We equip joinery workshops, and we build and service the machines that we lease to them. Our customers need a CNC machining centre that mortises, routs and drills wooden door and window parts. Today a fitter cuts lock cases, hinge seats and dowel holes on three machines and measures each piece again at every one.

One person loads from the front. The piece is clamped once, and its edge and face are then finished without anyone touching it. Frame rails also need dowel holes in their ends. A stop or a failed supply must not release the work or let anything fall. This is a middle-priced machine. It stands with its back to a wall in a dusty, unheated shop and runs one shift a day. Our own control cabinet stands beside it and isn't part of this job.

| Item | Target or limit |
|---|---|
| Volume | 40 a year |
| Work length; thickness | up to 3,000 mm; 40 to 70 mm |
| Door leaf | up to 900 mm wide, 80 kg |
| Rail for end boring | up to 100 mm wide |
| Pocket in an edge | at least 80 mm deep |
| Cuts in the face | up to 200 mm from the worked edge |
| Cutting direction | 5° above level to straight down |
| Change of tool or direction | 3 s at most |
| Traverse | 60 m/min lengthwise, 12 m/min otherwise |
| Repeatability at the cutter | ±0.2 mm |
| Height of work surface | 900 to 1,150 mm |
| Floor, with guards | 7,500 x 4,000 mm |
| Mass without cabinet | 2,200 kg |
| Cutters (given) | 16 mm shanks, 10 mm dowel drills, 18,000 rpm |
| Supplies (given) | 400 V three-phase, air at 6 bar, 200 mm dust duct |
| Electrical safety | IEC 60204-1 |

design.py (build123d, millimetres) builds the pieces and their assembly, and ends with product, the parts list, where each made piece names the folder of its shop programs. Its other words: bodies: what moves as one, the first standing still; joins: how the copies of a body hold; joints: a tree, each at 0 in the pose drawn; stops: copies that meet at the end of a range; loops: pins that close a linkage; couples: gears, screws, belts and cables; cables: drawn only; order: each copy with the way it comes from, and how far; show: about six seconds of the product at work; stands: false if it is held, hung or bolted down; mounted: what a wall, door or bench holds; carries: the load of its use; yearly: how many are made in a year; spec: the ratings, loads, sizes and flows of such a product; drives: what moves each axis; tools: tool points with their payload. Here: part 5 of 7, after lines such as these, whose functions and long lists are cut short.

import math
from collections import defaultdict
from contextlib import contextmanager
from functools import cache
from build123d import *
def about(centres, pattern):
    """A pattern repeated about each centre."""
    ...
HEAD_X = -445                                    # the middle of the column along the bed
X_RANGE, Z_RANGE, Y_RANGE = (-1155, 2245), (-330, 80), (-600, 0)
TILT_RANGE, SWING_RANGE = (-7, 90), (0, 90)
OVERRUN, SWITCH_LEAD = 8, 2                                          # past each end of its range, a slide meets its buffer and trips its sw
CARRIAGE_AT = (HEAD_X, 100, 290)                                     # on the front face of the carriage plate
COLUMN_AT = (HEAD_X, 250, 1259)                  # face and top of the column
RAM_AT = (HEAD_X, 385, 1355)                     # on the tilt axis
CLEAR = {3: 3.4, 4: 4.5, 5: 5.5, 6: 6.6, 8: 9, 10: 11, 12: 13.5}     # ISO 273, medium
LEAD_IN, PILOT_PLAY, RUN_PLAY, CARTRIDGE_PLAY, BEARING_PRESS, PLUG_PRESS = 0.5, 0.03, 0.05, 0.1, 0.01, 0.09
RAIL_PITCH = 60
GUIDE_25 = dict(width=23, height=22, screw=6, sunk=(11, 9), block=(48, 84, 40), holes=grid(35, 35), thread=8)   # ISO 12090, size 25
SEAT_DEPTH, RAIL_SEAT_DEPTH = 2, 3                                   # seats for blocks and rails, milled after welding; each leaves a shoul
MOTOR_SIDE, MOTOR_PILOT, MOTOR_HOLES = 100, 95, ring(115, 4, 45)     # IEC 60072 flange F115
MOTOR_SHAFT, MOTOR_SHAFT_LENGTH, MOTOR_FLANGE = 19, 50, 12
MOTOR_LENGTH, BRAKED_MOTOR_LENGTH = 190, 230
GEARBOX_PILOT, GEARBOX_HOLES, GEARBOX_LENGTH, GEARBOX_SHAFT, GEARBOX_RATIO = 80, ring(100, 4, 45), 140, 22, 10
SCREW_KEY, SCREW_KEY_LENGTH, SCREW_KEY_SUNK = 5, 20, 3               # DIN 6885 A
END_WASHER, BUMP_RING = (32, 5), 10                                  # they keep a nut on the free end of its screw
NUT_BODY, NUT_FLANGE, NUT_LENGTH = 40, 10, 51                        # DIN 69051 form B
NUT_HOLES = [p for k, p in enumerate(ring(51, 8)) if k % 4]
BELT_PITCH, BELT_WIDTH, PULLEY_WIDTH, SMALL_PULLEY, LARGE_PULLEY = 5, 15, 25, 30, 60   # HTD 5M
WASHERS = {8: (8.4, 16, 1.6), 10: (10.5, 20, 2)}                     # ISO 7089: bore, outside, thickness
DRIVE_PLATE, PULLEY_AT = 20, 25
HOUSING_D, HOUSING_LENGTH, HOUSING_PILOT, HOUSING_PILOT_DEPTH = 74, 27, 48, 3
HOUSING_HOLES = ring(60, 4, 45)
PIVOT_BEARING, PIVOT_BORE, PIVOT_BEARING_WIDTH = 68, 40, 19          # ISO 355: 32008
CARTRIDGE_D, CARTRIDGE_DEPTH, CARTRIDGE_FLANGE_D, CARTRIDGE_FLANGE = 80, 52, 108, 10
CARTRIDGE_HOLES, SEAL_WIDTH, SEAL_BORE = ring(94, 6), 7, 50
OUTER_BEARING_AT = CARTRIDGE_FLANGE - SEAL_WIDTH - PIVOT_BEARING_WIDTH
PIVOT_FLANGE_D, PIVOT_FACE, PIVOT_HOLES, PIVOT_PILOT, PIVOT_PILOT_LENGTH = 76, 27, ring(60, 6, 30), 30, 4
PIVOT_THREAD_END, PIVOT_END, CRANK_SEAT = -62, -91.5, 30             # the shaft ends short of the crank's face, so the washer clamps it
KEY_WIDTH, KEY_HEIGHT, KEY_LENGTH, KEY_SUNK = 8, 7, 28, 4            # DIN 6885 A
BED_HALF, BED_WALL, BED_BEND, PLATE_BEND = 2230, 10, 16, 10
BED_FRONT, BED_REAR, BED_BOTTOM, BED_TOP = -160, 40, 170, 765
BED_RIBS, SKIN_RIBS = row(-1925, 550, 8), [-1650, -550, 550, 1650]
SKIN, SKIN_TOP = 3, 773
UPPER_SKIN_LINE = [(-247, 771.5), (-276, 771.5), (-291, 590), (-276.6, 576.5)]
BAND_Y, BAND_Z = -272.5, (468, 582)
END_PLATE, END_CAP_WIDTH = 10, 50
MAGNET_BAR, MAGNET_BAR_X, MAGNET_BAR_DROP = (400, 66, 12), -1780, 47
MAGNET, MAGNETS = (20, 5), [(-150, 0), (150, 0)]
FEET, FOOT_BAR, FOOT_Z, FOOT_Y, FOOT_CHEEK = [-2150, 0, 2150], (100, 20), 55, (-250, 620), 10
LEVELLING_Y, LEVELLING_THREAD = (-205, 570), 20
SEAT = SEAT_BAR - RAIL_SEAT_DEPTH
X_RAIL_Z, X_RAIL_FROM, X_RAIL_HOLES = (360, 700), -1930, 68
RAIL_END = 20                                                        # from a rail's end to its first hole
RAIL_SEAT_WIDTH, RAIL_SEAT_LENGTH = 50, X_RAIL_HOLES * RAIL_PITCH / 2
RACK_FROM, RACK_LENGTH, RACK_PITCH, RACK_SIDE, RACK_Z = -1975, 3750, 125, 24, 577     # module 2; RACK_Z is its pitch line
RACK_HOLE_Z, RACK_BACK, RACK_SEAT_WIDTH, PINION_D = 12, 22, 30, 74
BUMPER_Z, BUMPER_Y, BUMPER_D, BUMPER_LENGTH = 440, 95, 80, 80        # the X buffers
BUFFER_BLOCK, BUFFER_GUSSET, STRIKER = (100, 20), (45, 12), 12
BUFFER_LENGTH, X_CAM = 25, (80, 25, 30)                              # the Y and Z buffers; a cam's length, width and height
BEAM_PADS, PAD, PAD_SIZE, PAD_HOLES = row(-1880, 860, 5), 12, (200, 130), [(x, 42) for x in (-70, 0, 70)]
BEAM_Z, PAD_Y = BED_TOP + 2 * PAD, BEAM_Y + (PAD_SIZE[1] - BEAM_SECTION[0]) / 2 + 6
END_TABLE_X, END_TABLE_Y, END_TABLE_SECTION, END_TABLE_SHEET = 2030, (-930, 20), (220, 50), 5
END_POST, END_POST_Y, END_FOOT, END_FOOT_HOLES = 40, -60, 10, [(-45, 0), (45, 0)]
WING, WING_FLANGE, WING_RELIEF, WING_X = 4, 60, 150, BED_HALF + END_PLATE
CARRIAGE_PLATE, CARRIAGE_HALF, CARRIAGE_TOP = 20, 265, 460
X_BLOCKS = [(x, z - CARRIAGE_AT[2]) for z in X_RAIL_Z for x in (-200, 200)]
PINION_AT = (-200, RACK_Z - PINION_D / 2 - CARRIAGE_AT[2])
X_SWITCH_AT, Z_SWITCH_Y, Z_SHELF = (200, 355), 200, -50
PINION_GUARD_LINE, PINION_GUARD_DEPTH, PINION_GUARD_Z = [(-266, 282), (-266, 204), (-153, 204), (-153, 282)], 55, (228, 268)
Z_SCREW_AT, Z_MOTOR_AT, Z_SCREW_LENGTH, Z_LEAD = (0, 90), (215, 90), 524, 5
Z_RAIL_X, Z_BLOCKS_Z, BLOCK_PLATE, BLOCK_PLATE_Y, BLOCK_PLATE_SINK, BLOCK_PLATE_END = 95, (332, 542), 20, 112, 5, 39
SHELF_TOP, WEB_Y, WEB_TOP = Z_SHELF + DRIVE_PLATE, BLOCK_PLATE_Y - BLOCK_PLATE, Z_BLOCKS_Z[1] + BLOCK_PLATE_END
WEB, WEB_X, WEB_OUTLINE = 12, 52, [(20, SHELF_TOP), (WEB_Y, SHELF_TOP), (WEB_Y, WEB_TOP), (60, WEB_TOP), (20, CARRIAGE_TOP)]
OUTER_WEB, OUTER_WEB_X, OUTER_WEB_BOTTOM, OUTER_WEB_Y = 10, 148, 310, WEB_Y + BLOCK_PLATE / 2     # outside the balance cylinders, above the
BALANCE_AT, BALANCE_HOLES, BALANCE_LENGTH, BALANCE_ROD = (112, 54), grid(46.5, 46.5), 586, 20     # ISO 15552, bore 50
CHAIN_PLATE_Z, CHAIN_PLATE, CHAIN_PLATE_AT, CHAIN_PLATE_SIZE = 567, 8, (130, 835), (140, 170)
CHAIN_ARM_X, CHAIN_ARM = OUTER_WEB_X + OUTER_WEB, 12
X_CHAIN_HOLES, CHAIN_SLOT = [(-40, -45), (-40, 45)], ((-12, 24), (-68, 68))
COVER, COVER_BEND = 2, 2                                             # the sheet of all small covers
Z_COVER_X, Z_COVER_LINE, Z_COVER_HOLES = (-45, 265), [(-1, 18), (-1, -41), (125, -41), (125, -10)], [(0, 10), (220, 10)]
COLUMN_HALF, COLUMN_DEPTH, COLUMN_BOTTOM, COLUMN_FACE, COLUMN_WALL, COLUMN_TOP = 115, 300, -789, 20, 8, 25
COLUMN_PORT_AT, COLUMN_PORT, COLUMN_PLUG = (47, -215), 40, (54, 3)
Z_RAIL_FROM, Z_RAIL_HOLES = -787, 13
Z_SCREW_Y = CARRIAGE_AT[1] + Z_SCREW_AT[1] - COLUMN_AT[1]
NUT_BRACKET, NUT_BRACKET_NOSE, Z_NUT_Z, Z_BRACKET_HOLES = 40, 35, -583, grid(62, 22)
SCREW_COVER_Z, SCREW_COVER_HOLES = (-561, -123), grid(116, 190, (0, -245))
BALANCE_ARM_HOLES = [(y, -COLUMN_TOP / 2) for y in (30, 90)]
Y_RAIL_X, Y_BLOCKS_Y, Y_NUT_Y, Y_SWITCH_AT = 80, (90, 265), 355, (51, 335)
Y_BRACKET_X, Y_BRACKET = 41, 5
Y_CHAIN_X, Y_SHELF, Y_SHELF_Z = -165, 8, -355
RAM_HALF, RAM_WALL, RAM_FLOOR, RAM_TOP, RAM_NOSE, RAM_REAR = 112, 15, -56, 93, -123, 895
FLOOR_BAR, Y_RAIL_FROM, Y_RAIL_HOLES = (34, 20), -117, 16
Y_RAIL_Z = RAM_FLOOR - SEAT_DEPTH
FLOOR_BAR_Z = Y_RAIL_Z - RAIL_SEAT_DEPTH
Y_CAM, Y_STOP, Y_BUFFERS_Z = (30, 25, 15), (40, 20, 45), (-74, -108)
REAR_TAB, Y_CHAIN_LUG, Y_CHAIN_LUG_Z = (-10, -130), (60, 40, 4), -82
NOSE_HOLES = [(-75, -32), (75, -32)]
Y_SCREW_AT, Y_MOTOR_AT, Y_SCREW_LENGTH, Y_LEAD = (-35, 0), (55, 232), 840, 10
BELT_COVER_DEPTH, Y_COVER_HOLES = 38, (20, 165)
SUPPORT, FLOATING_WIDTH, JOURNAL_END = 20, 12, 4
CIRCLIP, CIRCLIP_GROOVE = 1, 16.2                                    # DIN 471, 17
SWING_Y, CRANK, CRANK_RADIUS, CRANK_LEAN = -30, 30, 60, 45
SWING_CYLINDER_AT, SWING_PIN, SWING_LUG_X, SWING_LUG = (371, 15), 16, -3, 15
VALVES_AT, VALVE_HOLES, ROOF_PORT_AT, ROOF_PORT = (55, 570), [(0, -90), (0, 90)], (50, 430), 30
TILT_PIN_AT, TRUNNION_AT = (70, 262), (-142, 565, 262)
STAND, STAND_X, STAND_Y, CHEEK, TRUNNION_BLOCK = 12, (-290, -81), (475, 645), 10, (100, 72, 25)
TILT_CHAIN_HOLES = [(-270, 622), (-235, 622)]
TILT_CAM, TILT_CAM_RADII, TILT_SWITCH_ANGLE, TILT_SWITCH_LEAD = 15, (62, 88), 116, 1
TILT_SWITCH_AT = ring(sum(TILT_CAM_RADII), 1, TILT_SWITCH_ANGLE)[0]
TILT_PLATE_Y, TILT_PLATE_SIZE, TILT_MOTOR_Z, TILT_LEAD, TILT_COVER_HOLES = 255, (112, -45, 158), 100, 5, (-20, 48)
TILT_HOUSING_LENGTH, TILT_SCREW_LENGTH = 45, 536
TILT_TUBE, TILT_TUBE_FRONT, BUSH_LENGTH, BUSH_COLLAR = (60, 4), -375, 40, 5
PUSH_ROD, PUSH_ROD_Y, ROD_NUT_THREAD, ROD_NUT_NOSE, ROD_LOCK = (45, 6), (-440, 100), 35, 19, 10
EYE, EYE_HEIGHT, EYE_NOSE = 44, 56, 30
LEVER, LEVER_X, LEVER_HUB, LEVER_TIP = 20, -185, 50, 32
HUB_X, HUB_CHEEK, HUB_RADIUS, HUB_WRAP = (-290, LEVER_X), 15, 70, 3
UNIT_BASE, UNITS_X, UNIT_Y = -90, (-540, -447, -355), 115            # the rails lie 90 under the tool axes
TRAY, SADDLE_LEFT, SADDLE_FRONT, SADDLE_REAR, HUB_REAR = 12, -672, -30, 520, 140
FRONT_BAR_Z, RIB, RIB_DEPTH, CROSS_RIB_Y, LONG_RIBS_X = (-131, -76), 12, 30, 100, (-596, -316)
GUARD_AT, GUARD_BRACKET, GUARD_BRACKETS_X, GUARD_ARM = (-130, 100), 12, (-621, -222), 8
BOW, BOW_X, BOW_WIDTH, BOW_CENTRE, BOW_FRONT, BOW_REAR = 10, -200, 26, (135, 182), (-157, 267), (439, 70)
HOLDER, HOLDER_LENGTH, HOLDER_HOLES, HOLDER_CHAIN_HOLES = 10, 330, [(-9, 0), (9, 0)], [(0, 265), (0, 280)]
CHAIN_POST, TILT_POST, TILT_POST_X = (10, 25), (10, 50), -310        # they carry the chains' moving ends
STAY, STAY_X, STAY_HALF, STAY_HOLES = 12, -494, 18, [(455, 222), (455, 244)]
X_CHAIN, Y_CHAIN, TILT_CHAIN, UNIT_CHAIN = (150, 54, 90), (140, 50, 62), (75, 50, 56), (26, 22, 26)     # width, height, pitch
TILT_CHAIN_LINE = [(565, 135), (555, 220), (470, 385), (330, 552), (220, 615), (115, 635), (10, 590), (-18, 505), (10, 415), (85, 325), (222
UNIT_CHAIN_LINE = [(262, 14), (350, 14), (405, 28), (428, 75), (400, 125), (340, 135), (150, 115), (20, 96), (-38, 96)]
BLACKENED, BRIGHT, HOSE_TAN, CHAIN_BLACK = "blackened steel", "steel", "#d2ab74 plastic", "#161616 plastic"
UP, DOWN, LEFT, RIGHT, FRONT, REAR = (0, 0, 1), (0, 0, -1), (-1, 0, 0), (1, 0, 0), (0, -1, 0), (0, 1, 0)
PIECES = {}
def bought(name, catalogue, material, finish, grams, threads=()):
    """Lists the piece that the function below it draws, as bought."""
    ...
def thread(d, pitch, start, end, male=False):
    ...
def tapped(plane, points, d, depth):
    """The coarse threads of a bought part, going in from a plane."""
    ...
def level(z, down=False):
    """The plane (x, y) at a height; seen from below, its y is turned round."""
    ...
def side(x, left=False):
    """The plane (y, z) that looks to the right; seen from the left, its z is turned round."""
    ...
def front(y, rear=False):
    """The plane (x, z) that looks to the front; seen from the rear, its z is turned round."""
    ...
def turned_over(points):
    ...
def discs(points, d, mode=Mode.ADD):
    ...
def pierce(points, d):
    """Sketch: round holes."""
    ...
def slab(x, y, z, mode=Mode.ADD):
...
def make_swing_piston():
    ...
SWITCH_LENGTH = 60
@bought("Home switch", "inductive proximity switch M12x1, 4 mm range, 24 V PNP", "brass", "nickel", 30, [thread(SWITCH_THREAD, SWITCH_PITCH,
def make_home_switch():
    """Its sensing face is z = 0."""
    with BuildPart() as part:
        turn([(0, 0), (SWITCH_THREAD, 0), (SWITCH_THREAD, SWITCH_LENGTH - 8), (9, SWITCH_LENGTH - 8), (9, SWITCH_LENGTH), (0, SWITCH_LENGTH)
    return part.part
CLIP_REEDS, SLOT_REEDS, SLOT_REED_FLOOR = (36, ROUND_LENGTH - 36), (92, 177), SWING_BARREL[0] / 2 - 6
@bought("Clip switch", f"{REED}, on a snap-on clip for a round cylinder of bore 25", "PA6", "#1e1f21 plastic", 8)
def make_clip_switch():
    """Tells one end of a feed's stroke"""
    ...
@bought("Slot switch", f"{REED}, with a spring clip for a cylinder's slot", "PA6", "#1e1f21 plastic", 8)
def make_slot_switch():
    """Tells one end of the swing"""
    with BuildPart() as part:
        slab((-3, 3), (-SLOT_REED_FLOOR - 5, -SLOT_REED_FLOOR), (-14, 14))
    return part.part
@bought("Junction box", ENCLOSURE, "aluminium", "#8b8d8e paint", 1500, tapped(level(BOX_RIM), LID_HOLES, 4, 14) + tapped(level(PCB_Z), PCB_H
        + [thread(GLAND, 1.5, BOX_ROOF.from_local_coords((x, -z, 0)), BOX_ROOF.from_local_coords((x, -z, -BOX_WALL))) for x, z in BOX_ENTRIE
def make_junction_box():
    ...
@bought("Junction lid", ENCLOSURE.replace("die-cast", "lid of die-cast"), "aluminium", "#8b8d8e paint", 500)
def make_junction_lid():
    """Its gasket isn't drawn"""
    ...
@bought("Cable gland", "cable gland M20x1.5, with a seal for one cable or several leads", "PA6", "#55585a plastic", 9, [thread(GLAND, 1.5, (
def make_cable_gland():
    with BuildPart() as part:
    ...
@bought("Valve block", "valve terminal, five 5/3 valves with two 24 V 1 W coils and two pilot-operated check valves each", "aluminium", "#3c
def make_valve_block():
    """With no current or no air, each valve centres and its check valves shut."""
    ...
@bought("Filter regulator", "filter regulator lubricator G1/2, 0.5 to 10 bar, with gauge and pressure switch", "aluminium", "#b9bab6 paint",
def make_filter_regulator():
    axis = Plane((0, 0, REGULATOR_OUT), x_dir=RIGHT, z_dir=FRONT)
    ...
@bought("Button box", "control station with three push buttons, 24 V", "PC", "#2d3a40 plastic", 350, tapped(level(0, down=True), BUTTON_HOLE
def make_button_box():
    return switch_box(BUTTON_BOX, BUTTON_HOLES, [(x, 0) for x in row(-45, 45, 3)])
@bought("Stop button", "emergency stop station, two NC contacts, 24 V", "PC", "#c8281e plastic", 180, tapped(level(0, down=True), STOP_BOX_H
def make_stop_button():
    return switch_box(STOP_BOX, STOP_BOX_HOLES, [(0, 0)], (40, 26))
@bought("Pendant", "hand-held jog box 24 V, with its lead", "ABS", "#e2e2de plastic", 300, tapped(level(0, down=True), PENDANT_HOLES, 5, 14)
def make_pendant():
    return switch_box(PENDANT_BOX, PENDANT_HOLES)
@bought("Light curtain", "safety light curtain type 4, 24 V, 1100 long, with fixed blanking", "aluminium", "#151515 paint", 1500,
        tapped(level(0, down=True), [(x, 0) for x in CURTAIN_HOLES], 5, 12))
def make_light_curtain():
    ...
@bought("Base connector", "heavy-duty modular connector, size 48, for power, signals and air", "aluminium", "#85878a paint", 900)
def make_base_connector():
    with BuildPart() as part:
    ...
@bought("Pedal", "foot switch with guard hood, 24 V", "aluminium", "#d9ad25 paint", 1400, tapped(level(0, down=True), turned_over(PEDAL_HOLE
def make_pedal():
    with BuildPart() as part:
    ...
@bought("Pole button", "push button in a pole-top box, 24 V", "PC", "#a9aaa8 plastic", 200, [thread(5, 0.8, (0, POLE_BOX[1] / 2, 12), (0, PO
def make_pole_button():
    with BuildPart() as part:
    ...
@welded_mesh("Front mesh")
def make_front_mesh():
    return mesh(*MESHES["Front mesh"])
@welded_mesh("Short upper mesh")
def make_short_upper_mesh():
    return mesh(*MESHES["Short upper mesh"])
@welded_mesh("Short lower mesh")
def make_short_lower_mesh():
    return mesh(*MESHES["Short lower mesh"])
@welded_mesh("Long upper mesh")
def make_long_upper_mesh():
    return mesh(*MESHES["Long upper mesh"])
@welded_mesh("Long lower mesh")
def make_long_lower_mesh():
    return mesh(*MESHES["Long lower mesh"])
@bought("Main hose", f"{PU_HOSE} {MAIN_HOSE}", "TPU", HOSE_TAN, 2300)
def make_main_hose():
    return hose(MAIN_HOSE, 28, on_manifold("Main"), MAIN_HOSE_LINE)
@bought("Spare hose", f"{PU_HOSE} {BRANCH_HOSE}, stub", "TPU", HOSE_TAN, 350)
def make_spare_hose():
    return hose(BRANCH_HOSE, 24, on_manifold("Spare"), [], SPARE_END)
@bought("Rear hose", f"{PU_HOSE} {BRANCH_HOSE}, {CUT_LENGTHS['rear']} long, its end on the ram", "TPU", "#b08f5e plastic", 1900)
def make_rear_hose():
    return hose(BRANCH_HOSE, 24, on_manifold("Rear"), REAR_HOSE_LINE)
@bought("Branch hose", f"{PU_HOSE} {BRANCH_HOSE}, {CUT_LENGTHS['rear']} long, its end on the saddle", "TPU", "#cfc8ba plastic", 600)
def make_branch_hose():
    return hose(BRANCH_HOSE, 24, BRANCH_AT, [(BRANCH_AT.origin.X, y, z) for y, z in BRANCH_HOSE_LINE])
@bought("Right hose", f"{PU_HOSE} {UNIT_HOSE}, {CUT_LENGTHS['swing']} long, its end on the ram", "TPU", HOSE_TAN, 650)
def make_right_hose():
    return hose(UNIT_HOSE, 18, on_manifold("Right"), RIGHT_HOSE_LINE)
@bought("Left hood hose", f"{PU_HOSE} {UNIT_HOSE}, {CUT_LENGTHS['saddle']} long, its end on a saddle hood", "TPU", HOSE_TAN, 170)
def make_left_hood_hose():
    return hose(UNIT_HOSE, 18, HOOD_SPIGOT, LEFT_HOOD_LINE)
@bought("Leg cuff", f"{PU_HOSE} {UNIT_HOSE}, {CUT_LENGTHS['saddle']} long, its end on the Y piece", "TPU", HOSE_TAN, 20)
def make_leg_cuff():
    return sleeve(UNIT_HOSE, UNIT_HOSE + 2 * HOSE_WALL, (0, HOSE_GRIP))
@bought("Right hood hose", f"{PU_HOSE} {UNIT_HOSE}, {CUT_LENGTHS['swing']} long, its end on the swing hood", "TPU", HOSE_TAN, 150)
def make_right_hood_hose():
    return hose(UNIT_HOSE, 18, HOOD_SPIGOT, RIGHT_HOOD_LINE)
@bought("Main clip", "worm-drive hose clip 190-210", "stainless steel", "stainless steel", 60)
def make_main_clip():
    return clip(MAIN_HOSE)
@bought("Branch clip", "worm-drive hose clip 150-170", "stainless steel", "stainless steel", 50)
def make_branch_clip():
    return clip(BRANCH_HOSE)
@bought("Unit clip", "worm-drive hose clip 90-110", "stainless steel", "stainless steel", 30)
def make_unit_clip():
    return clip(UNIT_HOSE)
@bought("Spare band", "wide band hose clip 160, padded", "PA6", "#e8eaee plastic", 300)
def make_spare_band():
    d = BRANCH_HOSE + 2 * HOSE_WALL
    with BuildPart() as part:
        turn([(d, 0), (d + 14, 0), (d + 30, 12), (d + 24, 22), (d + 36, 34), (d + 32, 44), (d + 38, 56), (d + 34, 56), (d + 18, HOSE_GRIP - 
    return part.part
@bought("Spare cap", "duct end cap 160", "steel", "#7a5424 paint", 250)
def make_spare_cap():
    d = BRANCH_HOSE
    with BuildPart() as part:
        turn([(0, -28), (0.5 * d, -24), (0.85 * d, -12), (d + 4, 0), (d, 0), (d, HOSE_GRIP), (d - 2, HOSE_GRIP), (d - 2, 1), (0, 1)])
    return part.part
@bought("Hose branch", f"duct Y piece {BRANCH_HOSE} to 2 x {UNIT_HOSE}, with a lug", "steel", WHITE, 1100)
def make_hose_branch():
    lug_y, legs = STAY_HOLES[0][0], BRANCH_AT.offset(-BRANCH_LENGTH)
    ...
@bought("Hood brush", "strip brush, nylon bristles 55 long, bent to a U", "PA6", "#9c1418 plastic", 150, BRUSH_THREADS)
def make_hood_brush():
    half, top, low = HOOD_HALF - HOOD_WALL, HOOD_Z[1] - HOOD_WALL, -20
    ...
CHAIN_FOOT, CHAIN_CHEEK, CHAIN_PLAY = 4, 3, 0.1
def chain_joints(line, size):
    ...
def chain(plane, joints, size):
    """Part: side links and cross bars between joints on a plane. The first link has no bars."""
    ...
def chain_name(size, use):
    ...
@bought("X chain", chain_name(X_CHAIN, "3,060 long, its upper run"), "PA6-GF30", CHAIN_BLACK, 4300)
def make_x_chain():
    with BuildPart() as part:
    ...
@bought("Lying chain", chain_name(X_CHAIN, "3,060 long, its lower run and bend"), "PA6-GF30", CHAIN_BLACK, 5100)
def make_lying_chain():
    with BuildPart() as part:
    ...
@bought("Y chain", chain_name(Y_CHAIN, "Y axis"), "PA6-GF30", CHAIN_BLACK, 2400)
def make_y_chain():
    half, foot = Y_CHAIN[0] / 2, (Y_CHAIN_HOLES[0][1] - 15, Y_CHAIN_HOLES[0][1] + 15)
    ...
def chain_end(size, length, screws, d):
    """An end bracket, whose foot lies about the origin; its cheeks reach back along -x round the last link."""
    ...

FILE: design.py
@bought("Y chain end", chain_name(Y_CHAIN, "pivoting end bracket"), "PA6-GF30", CHAIN_BLACK, 90)
def make_y_chain_end():
    return chain_end(Y_CHAIN, Y_CHAIN_LUG[1], [(0, x) for x, _ in Y_END_HOLES], 6)


@bought("Unit chain end", chain_name(UNIT_CHAIN, "end bracket"), "PA6-GF30", CHAIN_BLACK, 12)
def make_unit_chain_end():
    return chain_end(UNIT_CHAIN, CHAIN_POST[1], UNIT_END_HOLES, 4)


TILT_CHAIN_X = sum(x for x, _ in TILT_CHAIN_HOLES) / 2
STAND_TOP = RAM_TOP + STAND
TILT_END = TILT_CHAIN_X - TILT_CHAIN[0] / 2 - CHAIN_PLAY - TILT_POST_X - TILT_POST[0]


@bought("Tilt chain end", chain_name(TILT_CHAIN, "pivoting end bracket for side mounting"), "PA6-GF30", CHAIN_BLACK, 50, tapped(level(0, down=True), turned_over(TILT_END_HOLES), 6, TILT_END))
def make_tilt_chain_end():
    with BuildPart() as part:
        with BuildSketch():
            discs([TILT_END_AT], TILT_CHAIN[1])
            pierce(TILT_END_HOLES, 6)
        extrude(amount=TILT_END)
    return part.part


@bought("Tilt chain", chain_name(TILT_CHAIN, "tilt axis"), "PA6-GF30", CHAIN_BLACK, 2300)
def make_tilt_chain():
    half, foot = TILT_CHAIN[0] / 2, TILT_CHAIN_LINE[0][0]
    with BuildPart() as part:
        chain(side(TILT_CHAIN_X), chain_joints(TILT_CHAIN_LINE, TILT_CHAIN), TILT_CHAIN)
        slab((TILT_CHAIN_X - half, TILT_CHAIN_X + half), (foot - 20, TILT_CHAIN_HOLES[0][1] + 12), (STAND_TOP, STAND_TOP + CHAIN_FOOT))
        for x in (TILT_CHAIN_X - half, TILT_CHAIN_X + half - 3):
            slab((x, x + 3), (foot - 20, foot + 20), (STAND_TOP, STAND_TOP + 30))
        holes(level(STAND_TOP + CHAIN_FOOT), TILT_CHAIN_HOLES, CLEAR[6], CHAIN_FOOT)
    return part.part


@bought("Unit chain", chain_name(UNIT_CHAIN, "feed slide"), "PA6-GF30", CHAIN_BLACK, 300)
def make_unit_chain():
    half, ends = UNIT_CHAIN[0] / 2, (HOLDER_CHAIN_HOLES[0][1] - 8, HOLDER_CHAIN_HOLES[1][1] + 8)
    with BuildPart() as part:
        chain(Plane.YZ, chain_joints(UNIT_CHAIN_LINE, UNIT_CHAIN), UNIT_CHAIN)
        slab((-half, half), ends, (0, 2))
        for x in (-half, half - 1.5):
            slab((x, x + 1.5), ends, (0, 10))
        holes(level(2), HOLDER_CHAIN_HOLES, CLEAR[4], 2)
    return part.part


# ================================================================ Putting it together
PLACES, BODIES, JOINS, ORDER = defaultdict(list), defaultdict(list, frame=[]), [], []
JOINTS, STOPS, LOOPS, COUPLES, DRIVES, TOOLS, ANCHORED = [], [], [], [], [], [], []
HERE = {"body": "frame", "origin": Location(), "steps": ORDER}
CARRIAGE, COLUMN, RAM = Pos(CARRIAGE_AT), Pos(COLUMN_AT), Pos(RAM_AT)
ORIGIN, BAR_PRESSURE = (0, 0, 0), 0.6                                # N/mm2 of air


def spot(place, a=0, b=0, h=0, turn=0):
    """A place on a plane or in a frame."""
    return (place.location if isinstance(place, Plane) else place) * Location((a, b, h), turn)


@contextmanager
def within(body=None, at=Location(), steps=None):
    """What is put inside it belongs to that body, and is placed from that origin."""
    before = dict(HERE)
    HERE.update(body=body or HERE["body"], origin=HERE["origin"] * spot(at), steps=HERE["steps"] if steps is None else steps)
    yield
    HERE.update(before)


def point(p):
    return [round(c, 3) for c in (HERE["origin"] * Pos(p)).position]


def heading(way):
    return [round(c, 4) for c in (HERE["origin"] * Pos(way)).position - HERE["origin"].position]


def step(copies, way, travel, **words):
    """A step of the order; a list of ways is a path from the place outward."""
    move = {} if way is None else {"path": [heading(w) for w in way]} if isinstance(way, list) else {"from": heading(way), "travel": travel}
    HERE["steps"].append({"put": copies, **move, **words})
    return copies


@contextmanager
def bench(name, way, travel=100):
    """What is put inside it is built aside, and then goes in as one."""
    steps = []
    with within(steps=steps):
        yield
    name = f"{name} {len(sum(PLACES.values(), []))}"
    HERE["steps"].append({"group": name, "steps": steps})
    step(["@" + name], way, travel)


def copy(name, place=Location(), body=None):
    PLACES[name].append(HERE["origin"] * spot(place))
    BODIES[body or HERE["body"]].append(f"{name}-{len(PLACES[name])}")
    return f"{name}-{len(PLACES[name])}"


def put(name, place=Location(), way=None, travel=100, body=None, join=None, to=None, **words):
    """One copy, or a list of them, in one step; to is what each is joined to."""
    many = isinstance(place, list)
    copies = step([copy(name, p, body) for p in (place if many else [place])], way, travel, **words)
    for one, other in zip(copies, to if isinstance(to, list) else [to] * len(copies)) if join else ():
        JOINS.extend([one, each, join] for each in (other if isinstance(other, tuple) else [other]))
    return copies if many else copies[0]


def weld(name, place, way, to, travel=100):
    return put(name, place, way, travel, join="weld", to=to)


def unit(parts, way, travel=100):
    """The parts of one bought unit: (name, place, body)."""
    return step([copy(*part) for part in parts], way, travel)


SCREW_KINDS = {"Cap screw": "ISO4762", "Button screw": "ISO7380", "Countersunk screw": "ISO10642", "Hexagon bolt": "ISO4017", "Set screw": "ISO4026"}

def bolt(d, length, plane, points=((0, 0),), kind="Cap screw", travel=None, **words):
    """Screws whose heads bear on a plane."""
    name = f"{kind} {'' if kind == 'Wood screw' else 'M'}{d}x{length}"
    PIECES[name] = {"bought": f"{SCREW_KINDS[kind]} M{d}x{length}" if kind in SCREW_KINDS else f"WOOD {d}x{length}"}
    return put(name, [spot(plane, a, b) for a, b in points], plane.z_dir, travel or length + 12, **words)


def pivot_screw(d, length, plane, at, body=None):
    """A shoulder screw whose shoulder ends on a plane."""
    name, (head, height, screw, reach) = f"Shoulder screw {d}x{length}", SHOULDERS[d]
    grams = round(math.pi / 4 * (head ** 2 * height + d ** 2 * length + screw ** 2 * reach) * 0.0075)
    bought(name, f"shoulder screw ISO 7379, {d} x {length}, M{screw}", "steel", BLACKENED, grams, [thread(screw, COARSE[screw], ORIGIN, (0, 0, -reach), True)])
    return put(name, spot(plane, *at), plane.z_dir, length + reach + 3, body)


def joint(name, kind, on, at, axis, reach=None, moves=None, **words):
    JOINTS.append({"name": name, "type": kind, "on": on, "moves": moves or name, "at": point(at), "axis": heading(axis), **({"range": list(reach)} if reach else {}), **words})


def drive(name, by, rated, peak, speed, **words):
    DRIVES.append({"joint": name, "by": list(by), "rated": round(rated, 2), "peak": round(peak, 2), "speed": round(speed), **words})


def end_stop(name, reach, k, between):
    """The two copies that meet when a slide overruns end k of its range."""
    STOPS.append({"joint": name, "at": reach[k] + (OVERRUN if k else -OVERRUN), "between": between})


def thrust(bore):
    return math.pi / 4 * bore ** 2 * BAR_PRESSURE


def fit_guide(rail_name, block_name, guide, count, plane, blocks, moving):
    """A rail with its blocks, which are run aside for the screws that they cover."""
    reach, points = guide["block"][1] / 2 + guide["sunk"][0] / 2, rail_holes(0, count)
    _, *runners = unit([(rail_name, plane), *[(block_name, spot(plane, x), moving) for x in blocks]], plane.z_dir, 60)
    covered = [x for x in points if any(abs(x - b) < reach for b in blocks)]
    shift = next(s for s in sorted(range(-300, 300, 5), key=abs) if all(abs(x - b - s) > reach and reach < b + s < points[-1] for x in covered for b in blocks))
    heads, length = plane.offset(guide["height"] - guide["sunk"][1]), 5 * guide["screw"] - 5
    bolt(guide["screw"], length, heads, [(x, 0) for x in points if x not in covered])
    bolt(guide["screw"], length, heads, [(x, 0) for x in covered], aside={runner: heading(plane.x_dir * shift) for runner in runners})


# ---------------------------------------------------------------- Bed, X rails and rack
def build_bed():
    halves = (-BED_HALF, 0)

    def half_of(pair, xs):
        return [pair[x >= 0] for x in xs]

    shells = [put("Bed shell", Pos(halves[0]))]
    shells.append(weld("Bed shell", Pos(halves[1]), RIGHT, shells[0]))
    weld("Bed rib", [side(x - BED_WALL / 2) for x in BED_RIBS], FRONT, half_of(shells, BED_RIBS), 250)
    webs = [weld("Bed web", spot(front(BED_FRONT + BED_WALL), x), FRONT, shell) for x, shell in zip(halves, shells)]
    ribs = weld("Skin rib", [side(x) for x in SKIN_RIBS], FRONT, half_of(webs, SKIN_RIBS))
    skins = []
    for k, (x, web) in enumerate(zip(halves, webs)):
        band = weld("Skin band", spot(front(BAND_Y), x), FRONT, tuple(ribs[2 * k:2 * k + 2]))
        skins.append((band, weld("Upper skin", Pos(x), FRONT, band, 200), weld("Lower skin", Pos(x), FRONT, (band, web), 200)))
    for k, (x, cap, way) in enumerate(((-WING_X, -BED_HALF, LEFT), (BED_HALF, BED_HALF - END_CAP_WIDTH, RIGHT))):
        weld("Bed end", side(x), way, (shells[k], webs[k], *skins[k]))
        weld("Bed cap", spot(level(BED_TOP), cap), UP, shells[k])
    for x in FEET:
        cheeks_x = (x - FOOT_BAR[0] / 2, x + FOOT_BAR[0] / 2 - FOOT_CHEEK)
        cheeks = weld("Foot cheek", [side(c) for c in cheeks_x], DOWN, half_of(shells, cheeks_x))
        weld("Foot bar", spot(level(FOOT_Z - FOOT_BAR[1]), x), DOWN, tuple(cheeks))
    seats = front(BED_REAR, rear=True)
    for k, shell in enumerate(shells):
        weld("Rail seat", [spot(seats, X_RAIL_FROM + RAIL_END - RAIL_PITCH / 2 + k * RAIL_SEAT_LENGTH, -z) for z in X_RAIL_Z], REAR, shell)
        weld("Rack seat", spot(seats, RACK_FROM + k * RACK_LENGTH / 2, -RACK_Z - RACK_HOLE_Z), REAR, shell)
    weld("Beam pad", [spot(level(BED_TOP), x, PAD_Y) for x in BEAM_PADS], UP, half_of(shells, BEAM_PADS))
    weld("End pad", spot(level(BED_TOP), END_TABLE_X, END_POST_Y), UP, shells[1])
    for k, (s, shell) in enumerate(zip((-1, 1), shells)):
        x = HEAD_X + X_RANGE[k] + s * (CARRIAGE_HALF + STRIKER + OVERRUN + BUMPER_LENGTH)
        block_copy = weld("Buffer block", spot(side(x - BUFFER_BLOCK[1] * (s < 0)), BUMPER_Y, BUMPER_Z), REAR, shell)
        back = Plane((x + s * BUFFER_BLOCK[1], BED_REAR, BUMPER_Z), x_dir=(s, 0, 0), z_dir=(0, 0, s))
        weld("Buffer gusset", [back.offset(z - BUFFER_GUSSET[1] / 2) for z in (-30, 30)], REAR, (shell, block_copy))
        end_stop("x", X_RANGE, k, [f"Striker-{k + 1}", put("Bumper", Plane((x, BUMPER_Y, BUMPER_Z), z_dir=(-s, 0, 0)), (-s, 0, 0), 30)])
        edge = HEAD_X + X_RANGE[k] + X_SWITCH_AT[0] + s * SWITCH_LEAD
        weld("X cam", spot(seats, edge - X_CAM[0] * (s < 0), -CARRIAGE_AT[2] - X_SWITCH_AT[1] - X_CAM[1] / 2), REAR, shell)
    feet = [(x, y) for x in FEET for y in LEVELLING_Y]
    ANCHORED.extend(put("Levelling foot", [Pos(p) for p in feet], DOWN))
    put("Levelling nut", [spot(level(FOOT_Z), *p) for p in feet], UP, 40)
    brow, knee = (Vector(MAGNET_BAR_X, *p) for p in UPPER_SKIN_LINE[1:3])
    facet = Plane(brow, x_dir=RIGHT, z_dir=Vector(RIGHT).cross(brow - knee))
    with within(at=spot(facet, 0, -MAGNET_BAR_DROP, SKIN / 2)), bench("magnet bar", UP, 20):
        magnets = put("Magnet", [Pos(p) for p in MAGNETS], DOWN, 10, join="glue", to=put("Magnet bar"))
    JOINS.extend([magnet, skins[0][1], "magnet"] for magnet in magnets)

    for z in X_RAIL_Z:
        plane = Plane((X_RAIL_FROM, BED_REAR + SEAT, z), x_dir=RIGHT, z_dir=REAR)
        fit_guide("X rail", "Guide block", GUIDE_25, X_RAIL_HOLES, plane, [HEAD_X + x - X_RAIL_FROM for x, _ in X_BLOCKS[:2]], "carriage")
    plane = Plane((RACK_FROM + RACK_LENGTH, BED_REAR + SEAT, RACK_Z), x_dir=LEFT, z_dir=REAR)
    put("Rack", plane, REAR)
    bolt(6, 30, plane.offset(RACK_SIDE - RACK_SUNK), RACK_HOLES)


# ---------------------------------------------------------------- Servo drives
SERVO_TORQUE, BRAKED_TORQUE, SERVO_PEAK, SERVO_SPEED, EFFICIENCY = 5.5, 4, 3, 3000 * 6, 0.9     # N m; peak over rated; degrees a second


def fit_servo(axis, kind, flange, plugs, slotted=False):
    """A motor on its flange, which looks along the shaft, and the hinge of its rotor. On a slotted plate, nuts hold it where the belt is tight."""
    place, length = spot(flange, turn=plugs), BRAKED_MOTOR_LENGTH if kind == "Braked" else MOTOR_LENGTH
    pair = unit([(f"{kind} stator", place), (f"{kind} rotor", place, f"{axis} rotor")], -flange.z_dir, 70)
    bolt(8, 40 if slotted else 25, Plane(flange.offset(-MOTOR_FLANGE).origin, x_dir=flange.x_dir, z_dir=-flange.z_dir), MOTOR_HOLES, travel=length + (45 if slotted else 20))
    if slotted:
        put("Flange nut", [spot(flange, *p, DRIVE_PLATE) for p in MOTOR_HOLES], flange.z_dir, 20)
    joint(f"{axis} rotor", "hinge", HERE["body"], flange.origin, flange.z_dir)
    with within(at=place):
        PLUGS[axis] = [(HERE["body"], point((x, PLUG_Y, PLUG_LENGTH - length)), heading(DOWN)) for x in PLUGS_X]
    return pair


def fit_thrust_bearings(axis):
    unit([("Thrust outer ring", Location()), ("Thrust inner ring", Location(), f"{axis} screw")], UP, 40)


def screw_down_housing():
    bolt(6, 35, level(DRIVE_PLATE), HOUSING_HOLES, "Countersunk screw")


def fit_belt_drive(axis, kind, motor_at, plugs, teeth):
    """In the frame of a screw's fixed end: its locknut, the motor, both pulleys and the belt."""
    screw, rotor = f"{axis} screw", f"{axis} rotor"
    put("Screw locknut", level(HOUSING_PILOT_DEPTH), UP, 60, screw)
    pair = fit_servo(axis, kind, Plane((*motor_at, 0)), plugs, slotted=True)
    wheels = []
    put("Screw key", SCREW_KEY_SEAT, RIGHT, 8, screw)
    for name, at, seat_x, body in (("Large pulley" if teeth == LARGE_PULLEY else "Small pulley", Location(), SCREW_KEY_SEAT.origin.X + SCREW_KEY, screw),
                                   ("Motor pulley", Location(motor_at, plugs), MOTOR_SHAFT / 2 + 2.5, rotor)):
        with within(body, at):
            wheels.append(put(name, way=UP, travel=40))
            bolt(5, SET_SCREW, side(seat_x + SET_SCREW), [(0, BELT_MIDDLE)], "Set screw", pulley_d(teeth) / 2)
    strap = put(f"{axis.capitalize()} belt", in_place="wound")     # an endless belt; it goes on with the motor pushed to the near end of its slots
    joint(screw, "hinge", HERE["body"], ORIGIN, UP)
    COUPLES.append({"follows": rotor, "drive": screw, "between": wheels[::-1], "belt": strap})
    return pair


def fit_end_washer(tip):
    washer = put("End washer", tip, tip.z_dir, 30)
    bolt(8, 20, tip.offset(END_WASHER[1]), kind="Countersunk screw")
    return washer


def screw_couple(axis, slide, pair, lead):
    """lead: what the nut gains away from the pulley, in a turn of the screw about the way toward it."""
    COUPLES.append({"follows": f"{axis} screw", "drive": slide, "ratio": 360 / lead, "between": pair, "unit": True})


def screw_force(torque, lead):
    return 2 * math.pi * torque * EFFICIENCY / lead * 1000


PLUGS = {}
Z_DRIVE = Plane((*Z_SCREW_AT, SHELF_TOP), x_dir=RIGHT, z_dir=DOWN)
Y_DRIVE = Plane((Y_SCREW_AT[0], RAM_REAR, Y_SCREW_AT[1]), x_dir=RIGHT, z_dir=REAR)
TILT_DRIVE = front(TILT_PLATE_Y, rear=True)


# One switch on each axis is its limit at both ends, and gives its home at one of them.
# Their faces: X and Y see a cam past each end; Z sees the column's side, and the tilt switch its cam, only inside the range
SENSING_GAP, SWITCH_NUT = 2, 4
X_FACE, Y_FACE = BED_REAR + X_CAM[2] + SENSING_GAP - CARRIAGE_AT[1], RAM_AT[2] + RAM_FLOOR - SENSING_GAP - COLUMN_AT[2]
Z_FACE, TILT_FACE = COLUMN_HALF + SENSING_GAP, LEVER_X + LEVER + TILT_CAM + SENSING_GAP


def fit_switch(name, plane, wall, ahead=False):
    """A switch, screwed in to set its gap; the plane looks back from its face to the wall that its nut locks on, behind it or ahead of it."""
    way = -plane.z_dir if ahead else plane.z_dir
    put("Home switch", plane, way, SWITCH_LENGTH + 2)
    put("Switch nut", plane.offset(wall - SWITCH_NUT * ahead), way, wall + 2 if ahead else SWITCH_LENGTH + 2 - wall)
    PLUGS[name] = [(HERE["body"], point(plane.offset(SWITCH_LENGTH).origin), heading(-plane.z_dir))]


# ---------------------------------------------------------------- Carriage and column
IN_COLUMN = CARRIAGE.inverse() * COLUMN
Y_SUPPORT_FACE = RAM_REAR - Y_SCREW_LENGTH + (SUPPORT + FLOATING_WIDTH) / 2


def build_column():
    face = put("Column face", front(COLUMN_FACE - SEAT_DEPTH))
    sides = weld("Column side", [side(-COLUMN_HALF), side(COLUMN_HALF - COLUMN_WALL)], REAR, face)
    back = weld("Column back", front(COLUMN_DEPTH), REAR, tuple(sides))
    top = weld("Column top", level(-COLUMN_TOP), UP, (face, back, *sides))
    weld("Y stop", Pos(Y_SCREW_AT[0] - Y_STOP[0] / 2, Y_SUPPORT_FACE + BUFFER_LENGTH + OVERRUN + RAM_AT[1] - COLUMN_AT[1]), UP, top)
    weld("Y chain bracket", side(Y_BRACKET_X), REAR, back)
    weld("Y chain shelf", level(Y_SHELF_Z - Y_SHELF), REAR, back)
    for s, plate in zip((-1, 1), sides):
        put("Column plug", Plane((s * COLUMN_HALF, *COLUMN_PORT_AT), z_dir=(s, 0, 0)), (s, 0, 0), 20, join="press", to=plate)
    put("Z nut bracket", spot(level(Z_NUT_Z - NUT_BRACKET), 0, Z_SCREW_Y, turn=180), FRONT)
    bolt(8, 110, front(Z_SCREW_Y - NUT_BRACKET_NOSE), Z_NUT_SCREWS)
    for x in (-Z_RAIL_X, Z_RAIL_X):
        blocks = [z + CARRIAGE_AT[2] - COLUMN_AT[2] - Z_RAIL_FROM for z in Z_BLOCKS_Z]
        fit_guide("Z rail", "Guide block", GUIDE_25, Z_RAIL_HOLES, Plane((x, 0, Z_RAIL_FROM), x_dir=UP, z_dir=FRONT), blocks, "carriage")
    fit_switch("y switch", Plane((*Y_SWITCH_AT, Y_FACE), z_dir=DOWN), Y_FACE + SEAT_DEPTH, ahead=True)


def build_carriage():
    with bench("carriage", REAR, 150):
        shelf = put("Carriage shelf", level(Z_SHELF))
        plate = weld("Carriage plate", front(CARRIAGE_PLATE), UP, shelf)
        webs = weld("Carriage web", [side(-WEB_X - WEB), side(WEB_X)], REAR, (plate, shelf), 200)
        block_plates = weld("Block plate", [spot(front(BLOCK_PLATE_Y), s * Z_RAIL_X, sum(Z_BLOCKS_Z) / 2, turn=90 - s * 90) for s in (-1, 1)], REAR, webs)
        outer_webs = weld("Outer web", [side(-OUTER_WEB_X - OUTER_WEB), side(OUTER_WEB_X)], REAR, [(plate, each) for each in block_plates])
        arm = weld("Chain arm", side(CHAIN_ARM_X), REAR, (plate, outer_webs[1]))
        for x, way in ((-CARRIAGE_HALF - STRIKER, LEFT), (CARRIAGE_HALF, RIGHT)):
            weld("Striker", spot(side(x), BUMPER_Y - BUMPER_D / 2 - CARRIAGE_AT[1], BUMPER_Z - BUMPER_D / 2 - CARRIAGE_AT[2]), way, plate)
        top = weld("Chain plate", spot(level(CHAIN_PLATE_Z), *CHAIN_PLATE_AT), UP, arm)
        fit_switch("x switch", Plane((X_SWITCH_AT[0], X_FACE, X_SWITCH_AT[1]), z_dir=REAR), CARRIAGE_PLATE - X_FACE)
        fit_switch("z switch", Plane((Z_FACE, Z_SWITCH_Y, Z_SWITCH_Z), z_dir=RIGHT), CHAIN_ARM_X - Z_FACE, ahead=True)
        buffers = put("Buffer", [Pos(x, WEB_Y + BLOCK_PLATE / 2, WEB_TOP) for x in (-Z_RAIL_X, Z_RAIL_X)], UP, 30)
        put("Slot liner", Pos(CHAIN_PLATE_AT[0] + sum(CHAIN_SLOT[0]) / 2, CHAIN_PLATE_AT[1], CHAIN_PLATE_Z + CHAIN_PLATE), UP, 20, join="snap", to=top)
        with within(at=Z_DRIVE):
            with bench("housing", DOWN, 650):
                put("Bearing housing")
                fit_thrust_bearings("z")
            screw_down_housing()
        with within("column", IN_COLUMN), bench("column", [(0, 60, 0), (0, 0, 500)]):
            build_column()
        bolt(6, 20, front(WEB_Y + BLOCK_PLATE_SINK), about(Z_BLOCKS, GUIDE_25["holes"]), travel=130)
        nut_at = spot(IN_COLUMN, 0, Z_SCREW_Y, Z_NUT_Z)
        screw_couple("z", "z", unit([("Z screw", Z_DRIVE, "z screw"), ("Z nut", nut_at, "column")], UP, 1000), Z_LEAD)
        with within("column", nut_at):
            bolt(6, 25, level(NUT_FLANGE), NUT_HOLES)
        with within("z screw", Z_DRIVE):
            end_stop("z", Z_RANGE, 1, ["Z nut-1", put("Bump ring", level(BUMP_RING - Z_SCREW_LENGTH, down=True), DOWN, 30)])
            fit_end_washer(level(-Z_SCREW_LENGTH, down=True))
        with within("column", IN_COLUMN):
            with bench("screw cover", [(0, -18, 0), (0, 0, 600)]):
                weld("Screw cover lid", level(SCREW_COVER_Z[1]), UP, put("Screw cover"))
            bolt(5, 10, front(-SEAT_DEPTH - COVER), SCREW_COVER_HOLES, "Button screw")

        gearbox = Plane((PINION_AT[0], CARRIAGE_PLATE, PINION_AT[1]), x_dir=RIGHT, z_dir=FRONT)
        with bench("gearbox", REAR):
            _, output, entry = unit([("Gearbox housing", gearbox), ("Gearbox output", gearbox, "pinion"), ("Gearbox input", spot(gearbox, turn=90), "x rotor")], None)
            pinion = put("Pinion", gearbox.offset(PINION_FROM), FRONT, 40, "pinion")
            put("Shaft washer", gearbox.offset(PINION_FROM + RACK_SIDE), FRONT, 20, "pinion")
            bolt(8, 20, gearbox.offset(PINION_FROM + RACK_SIDE + 4), body="pinion")
        put("Board washer", [spot(gearbox, *p, CARRIAGE_PLATE) for p in GEARBOX_HOLES], FRONT, 10)
        bolt(8, 35, gearbox.offset(CARRIAGE_PLATE + WASHERS[8][2]), GEARBOX_HOLES)
        put("Pinion guard", way=FRONT)
        bolt(5, 10, side(-CARRIAGE_HALF - COVER, left=True), [(CARRIAGE_PLATE / 2, -z) for z in PINION_GUARD_Z], "Button screw")
    bolt(6, 25, front(CARRIAGE_PLATE, rear=True), turned_over(about(X_BLOCKS, GUIDE_25["holes"])))
    motor = fit_servo("x", "Servo", gearbox.offset(-GEARBOX_LENGTH), 90)
    bolt(5, SET_SCREW, level(gearbox.origin.Z + MOTOR_SHAFT / 2 + 2.5 + SET_SCREW), [(PINION_AT[0], CARRIAGE_PLATE - HUB_SCREW_Z)], "Set screw", 45, body="x rotor")
    joint("x", "slide", "frame", ORIGIN, RIGHT, X_RANGE, "carriage")
    joint("pinion", "hinge", "carriage", gearbox.origin, FRONT)
    COUPLES.append({"follows": "pinion", "drive": "x", "ratio": 360 / (math.pi * PINION_D), "between": [pinion, "Rack-1"], "unit": True})
    COUPLES.append({"follows": "x rotor", "drive": "pinion", "ratio": GEARBOX_RATIO, "between": [entry, output], "unit": True})
    force = SERVO_TORQUE * GEARBOX_RATIO * EFFICIENCY / (PINION_D / 2000)
    drive("x", motor, force, 2 * force, SERVO_SPEED / 360 / GEARBOX_RATIO * math.pi * PINION_D)

    with within(at=Z_DRIVE):
        motor = fit_belt_drive("z", "Braked", Z_MOTOR_OFFSET, 180, SMALL_PULLEY)
    joint("z", "slide", "carriage", (0, COLUMN_AT[1] - CARRIAGE_AT[1], Z_BLOCKS_Z[0]), UP, Z_RANGE, "column")
    force = screw_force(BRAKED_TORQUE, Z_LEAD)
    drive("z", motor, force, SERVO_PEAK * force, SERVO_SPEED / 360 * Z_LEAD, brake=True)
    for s, at, buffer in zip((-1, 1), BALANCES, buffers):
        place = spot(level(SHELF_TOP), *at)
        unit([("Balance barrel", place), ("Balance piston", place, "column")], UP, 1000)
        bolt(8, 35, level(Z_SHELF, down=True), turned_over(about([at], BALANCE_HOLES)))
        with within("column", IN_COLUMN):
            end_stop("z", Z_RANGE, 0, [put("Balance arm", level(-COLUMN_TOP) if s > 0 else Plane(ORIGIN, x_dir=LEFT, z_dir=DOWN), UP, 60), buffer])
            bolt(8, 40, side(s * BALANCE_ARM_SIDE, left=s < 0), [(y, s * z) for y, z in BALANCE_ARM_HOLES])
    with within(at=level(Z_SHELF)):
        with bench("belt cover", DOWN):
            cover = put("Z belt cover")
            for x, way in ((Z_COVER_X[0] - COVER, LEFT), (Z_COVER_X[1], RIGHT)):
                weld("Z cover end", side(x), way, cover)
        bolt(5, 10, front(-COVER), Z_COVER_HOLES, "Button screw")


# ---------------------------------------------------------------- Ram
LEFT_PIVOT = Plane((-RAM_HALF, 0, 0), x_dir=REAR, z_dir=LEFT)
RIGHT_PIVOT = Plane((RAM_HALF, SWING_Y, 0), x_dir=REAR, z_dir=RIGHT)


def fit_cartridge(plane, moving):
    with within(at=plane):
        with bench("cartridge", UP):
            shell = put("Pivot cartridge")
            for seat_plane in (level(OUTER_BEARING_AT), level(PIVOT_BEARING_WIDTH - CARTRIDGE_DEPTH, down=True)):
                unit([("Pivot cup", seat_plane), ("Pivot cone", seat_plane, moving)], seat_plane.z_dir, 40)
            put("Pivot seal", level(CARTRIDGE_FLANGE - SEAL_WIDTH), UP, 20, join="press", to=shell)
            put("Pivot shaft", way=UP, body=moving)
            put("Dust ring", level(-CARTRIDGE_DEPTH, down=True), DOWN, 40, moving)
            put("Pivot locknut", level(-CARTRIDGE_DEPTH - DUST_RING, down=True), DOWN, 40, moving)
            if moving == "swing arm":
                put("Crank key", Plane(((CRANK_SEAT - PILOT_PLAY) / 2 - KEY_SUNK, 0, KEY_Z), x_dir=UP, z_dir=RIGHT), RIGHT, 40, moving)
        bolt(6, 20, level(CARTRIDGE_FLANGE), CARTRIDGE_HOLES, travel=45)


def fit_swing_cylinder():
    way = (Vector(0, *SWING_PIN_AT) - Vector(0, *SWING_CYLINDER_AT)).normalized()
    axis = Plane((CRANK_X, *SWING_CYLINDER_AT), x_dir=RIGHT, z_dir=way)
    pair = unit([("Swing barrel", axis, "swing barrel"), ("Swing piston", axis, "swing piston")], [(0, -41, 0), (-35, 0, 0), (0, 0, -150)])
    with within(at=axis):
        PLUGS["swing"] = [("swing barrel", point((x, ELBOW + 4, z)), heading(FRONT)) for x, z in SWING_PORTS]
        PLUGS["swing reeds"] = [("swing barrel", point((0, -SLOT_REED_FLOOR - 5, z - 10)), heading(REAR)) for z in SLOT_REEDS]
        put("Slot switch", [Pos(0, 0, z) for z in SLOT_REEDS], FRONT, 20, "swing barrel", "clamp", pair[0])
    pivot_screw(SWING_PIN, 100, side(SWING_LUG_X + SWING_LUG), SWING_CYLINDER_AT)
    inner = CRANK_X - CRANK / 2
    put("Swing crank", spot(side(inner), SWING_Y), DOWN, 150, "swing arm")
    pivot_screw(SWING_PIN, FORK_PIN, side(CRANK_X + FORK_SLOT, left=True), turned_over([SWING_PIN_AT])[0], "swing piston")
    fit_cartridge(RIGHT_PIVOT, "swing arm")
    put("Shaft washer", spot(side(inner, left=True), SWING_Y), [(-10, 0, 0), (0, 0, -150)], body="swing arm")
    bolt(8, 20, side(inner - 4, left=True), [(SWING_Y, 0)], body="swing arm")
    joint("swing", "hinge", "ram", RIGHT_PIVOT.origin, RIGHT, SWING_RANGE, "swing arm")
    joint("swing barrel", "hinge", "ram", axis.origin, RIGHT, (-5, 5))
    joint("swing piston", "slide", "swing barrel", axis.origin, way, (-5, 95))
    LOOPS.append({"between": ["swing piston", "swing arm"], "at": point((CRANK_X, *SWING_PIN_AT)), "axis": heading(RIGHT)})
    torque = thrust(63) * CRANK_RADIUS / 1000 * math.cos(math.radians(CRANK_LEAN))
    drive("swing", pair, torque, torque * 8 / 6, 60)


def build_ram():
    left = put("Ram left side", side(-RAM_HALF))
    bars = [Plane((x, 0, FLOOR_BAR_Z), x_dir=REAR, z_dir=UP) for x in (-Y_RAIL_X, Y_RAIL_X)]
    bar = weld("Ram floor bar", bars[0], RIGHT, left)
    weld("Screw support", front(Y_SUPPORT_FACE), RIGHT, (left, bar))
    roof = weld("Ram roof", Location(), RIGHT, left)
    weld("Cylinder lug", spot(side(SWING_LUG_X), *SWING_CYLINDER_AT), DOWN, roof, 200)
    right = weld("Ram right side", side(RAM_INSIDE), RIGHT, roof)
    bar = weld("Ram floor bar", bars[1], DOWN, right)
    at_home = Y_SWITCH_AT[1] + COLUMN_AT[1] - RAM_AT[1]
    cams = (at_home - Y_RANGE[1] - SWITCH_LEAD - Y_CAM[0], at_home - Y_RANGE[0] + SWITCH_LEAD)
    weld("Y cam", [Plane((Y_RAIL_X - FLOOR_BAR[0] / 2, y, RAM_FLOOR), x_dir=REAR, z_dir=UP) for y in cams], DOWN, bar)
    base = weld("Stand base", level(RAM_TOP), UP, (left, roof))
    trunnion_x, gap = TRUNNION_AT[0], TRUNNION_BLOCK[0] / 2 + 1
    weld("Left cheek", side(trunnion_x - gap - CHEEK), UP, base)
    weld("Right cheek", side(trunnion_x + gap), UP, base)
    weld("Mast", Location(), UP, roof)
    weld("Bow post", spot(side(-RAM_HALF, left=True), *turned_over([BOW_REAR])[0]), LEFT, left)

    put("Roof grommet", spot(level(RAM_TOP), *ROOF_PORT_AT), UP, 20, join="snap", to=roof)
    fit_swing_cylinder()
    fit_cartridge(LEFT_PIVOT, "saddle")
    fit_switch("tilt switch", Plane((TILT_FACE, *TILT_SWITCH_AT), z_dir=RIGHT), -RAM_HALF - TILT_FACE, ahead=True)
    end_stop("y", Y_RANGE, 1, [put("Buffer", Plane((Y_SCREW_AT[0], Y_SUPPORT_FACE, Y_BUFFERS_Z[0]), z_dir=REAR), REAR, 30), "Y stop-1"])
    put("Nose cover", way=FRONT)
    bolt(6, 10, NOSE_SLOPE.offset(COVER), NOSE_HOLES, "Button screw")
    for x in (-Y_RAIL_X, Y_RAIL_X):
        blocks = [y + COLUMN_AT[1] - RAM_AT[1] - Y_RAIL_FROM for y in Y_BLOCKS_Y]
        fit_guide("Y rail", "Guide block", GUIDE_25, Y_RAIL_HOLES, Plane((x, Y_RAIL_FROM, Y_RAIL_Z), x_dir=REAR, z_dir=DOWN), blocks, "column")

    nut_y = Y_NUT_Y + COLUMN_AT[1] - RAM_AT[1] - RAM_REAR
    with bench("Y drive", REAR, Y_SCREW_LENGTH + 40):
        plate = put("Y drive plate", front(RAM_REAR + DRIVE_PLATE))
        weld("Y chain lug", Pos(Y_CHAIN_X, RAM_REAR + DRIVE_PLATE + Y_CHAIN_LUG[0] / 2, Y_CHAIN_LUG_Z), REAR, plate)
        end_stop("y", Y_RANGE, 0, [put("Buffer", Plane((Y_SCREW_AT[0], RAM_REAR, Y_BUFFERS_Z[1]), z_dir=FRONT), FRONT, 30), "Column top-1"])
        with within(at=Y_DRIVE):
            with bench("housing", DOWN, 40):
                put("Bearing housing")
                fit_thrust_bearings("y")
            screw_down_housing()
            with bench("Y screw", DOWN):
                pair = unit([("Y screw", Location(), "y screw"), ("Y nut", level(nut_y), "column")], None)
                put("Y nut bracket", spot(level(nut_y - NUT_BRACKET), turn=180), DOWN, 160, "column")
                bolt(6, 25, level(nut_y + NUT_FLANGE), NUT_HOLES, body="column")
                ring_at = level(-Y_SCREW_LENGTH)
                inner, _ = unit([("Floating inner ring", ring_at, "y screw"), ("Floating outer ring", ring_at)], DOWN, 30)
                JOINS.append([inner, pair[0], "press"])
                put("Circlip", ring_at.offset(-CIRCLIP), DOWN, 10, "y screw", "snap", pair[0])
            screw_couple("y", "y", pair, Y_LEAD)
            motor = fit_belt_drive("y", "Servo", Y_MOTOR_OFFSET, 180, LARGE_PULLEY)
    bolt(8, 35, front(RAM_REAR + DRIVE_PLATE, rear=True), turned_over(REAR_PLATE_SCREWS))
    fit_belt_cover("Y belt cover", RAM_REAR, RAM_HALF + 4, Y_COVER_HOLES)
    joint("y", "slide", "column", (0, 0, Y_RAIL_Z), REAR, Y_RANGE, "ram")
    ratio = LARGE_PULLEY / SMALL_PULLEY
    force = screw_force(SERVO_TORQUE * ratio, Y_LEAD)
    drive("y", motor, force, 2 * force, SERVO_SPEED / 360 / ratio * Y_LEAD)


def fit_belt_cover(name, plate_y, half, heights):
    put(name, front(plate_y + DRIVE_PLATE + BELT_COVER_DEPTH + COVER), REAR)
    for s in (-1, 1):
        bolt(5, 10, side(s * (half + COVER), left=s < 0), [(plate_y + DRIVE_PLATE / 2, s * z) for z in heights], "Button screw")

# ---------------------------------------------------------------- Saddle, tilt drive and guard
def build_saddle():
    put("Pivot spacer", LEFT_PIVOT.offset(PIVOT_FACE), LEFT)
    with bench("saddle", LEFT):
        tray = put("Saddle tray", level(UNIT_BASE - TRAY))
        weld("Front bar", spot(front(SADDLE_FRONT), SADDLE_LEFT, FRONT_BAR_Z[0]), FRONT, tray)
        low = UNIT_BASE - TRAY - RIB_DEPTH
        rib = weld("Cross rib", spot(front(CROSS_RIB_Y + RIB), SADDLE_LEFT, low), DOWN, tray)
        weld("Long rib", [spot(side(x), CROSS_RIB_Y + RIB, low) for x in LONG_RIBS_X], DOWN, (tray, rib))
        cheeks = weld("Inner hub cheek", side(LEVER_X - HUB_CHEEK), UP, tray), weld("Outer hub cheek", side(HUB_X[0]), UP, tray)
        wrap = weld("Hub wrap", Pos(HUB_X[0] + HUB_CHEEK), UP, (tray, *cheeks), 200)
        weld("Tilt cam", side(LEVER_X + LEVER), RIGHT, weld("Tilt lever", side(LEVER_X), RIGHT, cheeks[0]))
        weld("Branch stay", side(STAY_X), UP, tray)
        weld("Tilt chain post", side(TILT_POST_X), UP, tray)
        weld("Outer guard bracket", side(GUARD_BRACKETS_X[0]), UP, tray)
        weld("Inner guard bracket", side(GUARD_BRACKETS_X[1]), (0, -1, 1), wrap)
    bolt(8, 75, side(LEVER_X - HUB_CHEEK, left=True), PIVOT_HOLES, travel=180)
    joint("tilt", "hinge", "ram", LEFT_PIVOT.origin, RIGHT, TILT_RANGE, "saddle")


def build_actuator():
    with bench("tilt drive", UP, 400):
        housing_copy = put("Tilt housing", TILT_DRIVE)
        tube = weld("Tilt tube", front(TILT_PLATE_Y - TILT_HOUSING_LENGTH), FRONT, housing_copy)
        weld("Trunnion block", front(TRUNNION_BLOCK[2] / 2), FRONT, tube, 420)
        with within(at=TILT_DRIVE):
            fit_thrust_bearings("tilt")
        put("Tilt drive plate", front(TILT_PLATE_Y + DRIVE_PLATE), REAR)
        with within(at=TILT_DRIVE):
            screw_down_housing()
        with within("push rod"), bench("push rod", FRONT, 720):
            rod = put("Push rod", front(PUSH_ROD_Y[0], rear=True))
            eye = weld("Rod eye", spot(side(-EYE / 2), TILT_PIN_Y), FRONT, rod)
            put("Eye bush", spot(side(0), TILT_PIN_Y), RIGHT, EYE + 5, join="press", to=eye)
            put("Rod bush", front(TILT_TUBE_FRONT, rear=True), REAR, 500, "actuator", "glue", tube)
            with bench("tilt screw", REAR, 420):
                pair = unit([("Tilt screw", TILT_DRIVE, "tilt screw"), ("Tilt nut", front(PUSH_ROD_Y[1], rear=True))], None)
                with within("tilt screw", TILT_DRIVE):
                    fit_end_washer(level(-TILT_SCREW_LENGTH, down=True))
            bolt(5, 6, side(ROD_NUT_THREAD / 2 + 6), [(PUSH_ROD_Y[1] - ROD_LOCK, 0)], "Set screw")
        screw_couple("tilt", "push rod", pair, TILT_LEAD)
        with within(at=TILT_DRIVE):
            motor = fit_belt_drive("tilt", "Braked", TILT_MOTOR_OFFSET, 180, SMALL_PULLEY)
        fit_belt_cover("Tilt belt cover", TILT_PLATE_Y, TILT_PLATE_SIZE[0] / 2, TILT_COVER_HOLES)
    for s in (-1, 1):
        pivot_screw(12, 12, side(s * TRUNNION_BLOCK[0] / 2, left=s < 0), (0, 0))
    with within("saddle", spot(side(LEVER_X - TRUNNION_AT[0]), TILT_PIN_Y)):
        put("Tilt pin", way=DOWN, travel=TILT_PIN_LENGTH + 5, join="press", to="Tilt lever-1")
        put("Shaft washer", level(TILT_PIN_LENGTH), UP, 20)
        bolt(8, 20, level(TILT_PIN_LENGTH + 4), kind="Hexagon bolt")
    joint("actuator", "hinge", "ram", ORIGIN, RIGHT, (-2, 15))
    joint("push rod", "slide", "actuator", (0, TILT_TUBE_FRONT, 0), FRONT, (-35, 360))
    LOOPS.append({"between": ["push rod", "saddle"], "at": point((0, TILT_PIN_Y, 0)), "axis": heading(RIGHT)})
    arm = 0.12                                                       # m: the least lever arm of the rod, with the tools upright
    torque = screw_force(BRAKED_TORQUE, TILT_LEAD) * arm
    drive("tilt", motor, torque, SERVO_PEAK * torque, math.degrees(SERVO_SPEED / 360 * TILT_LEAD / math.hypot(*TILT_PIN_AT)), brake=True)
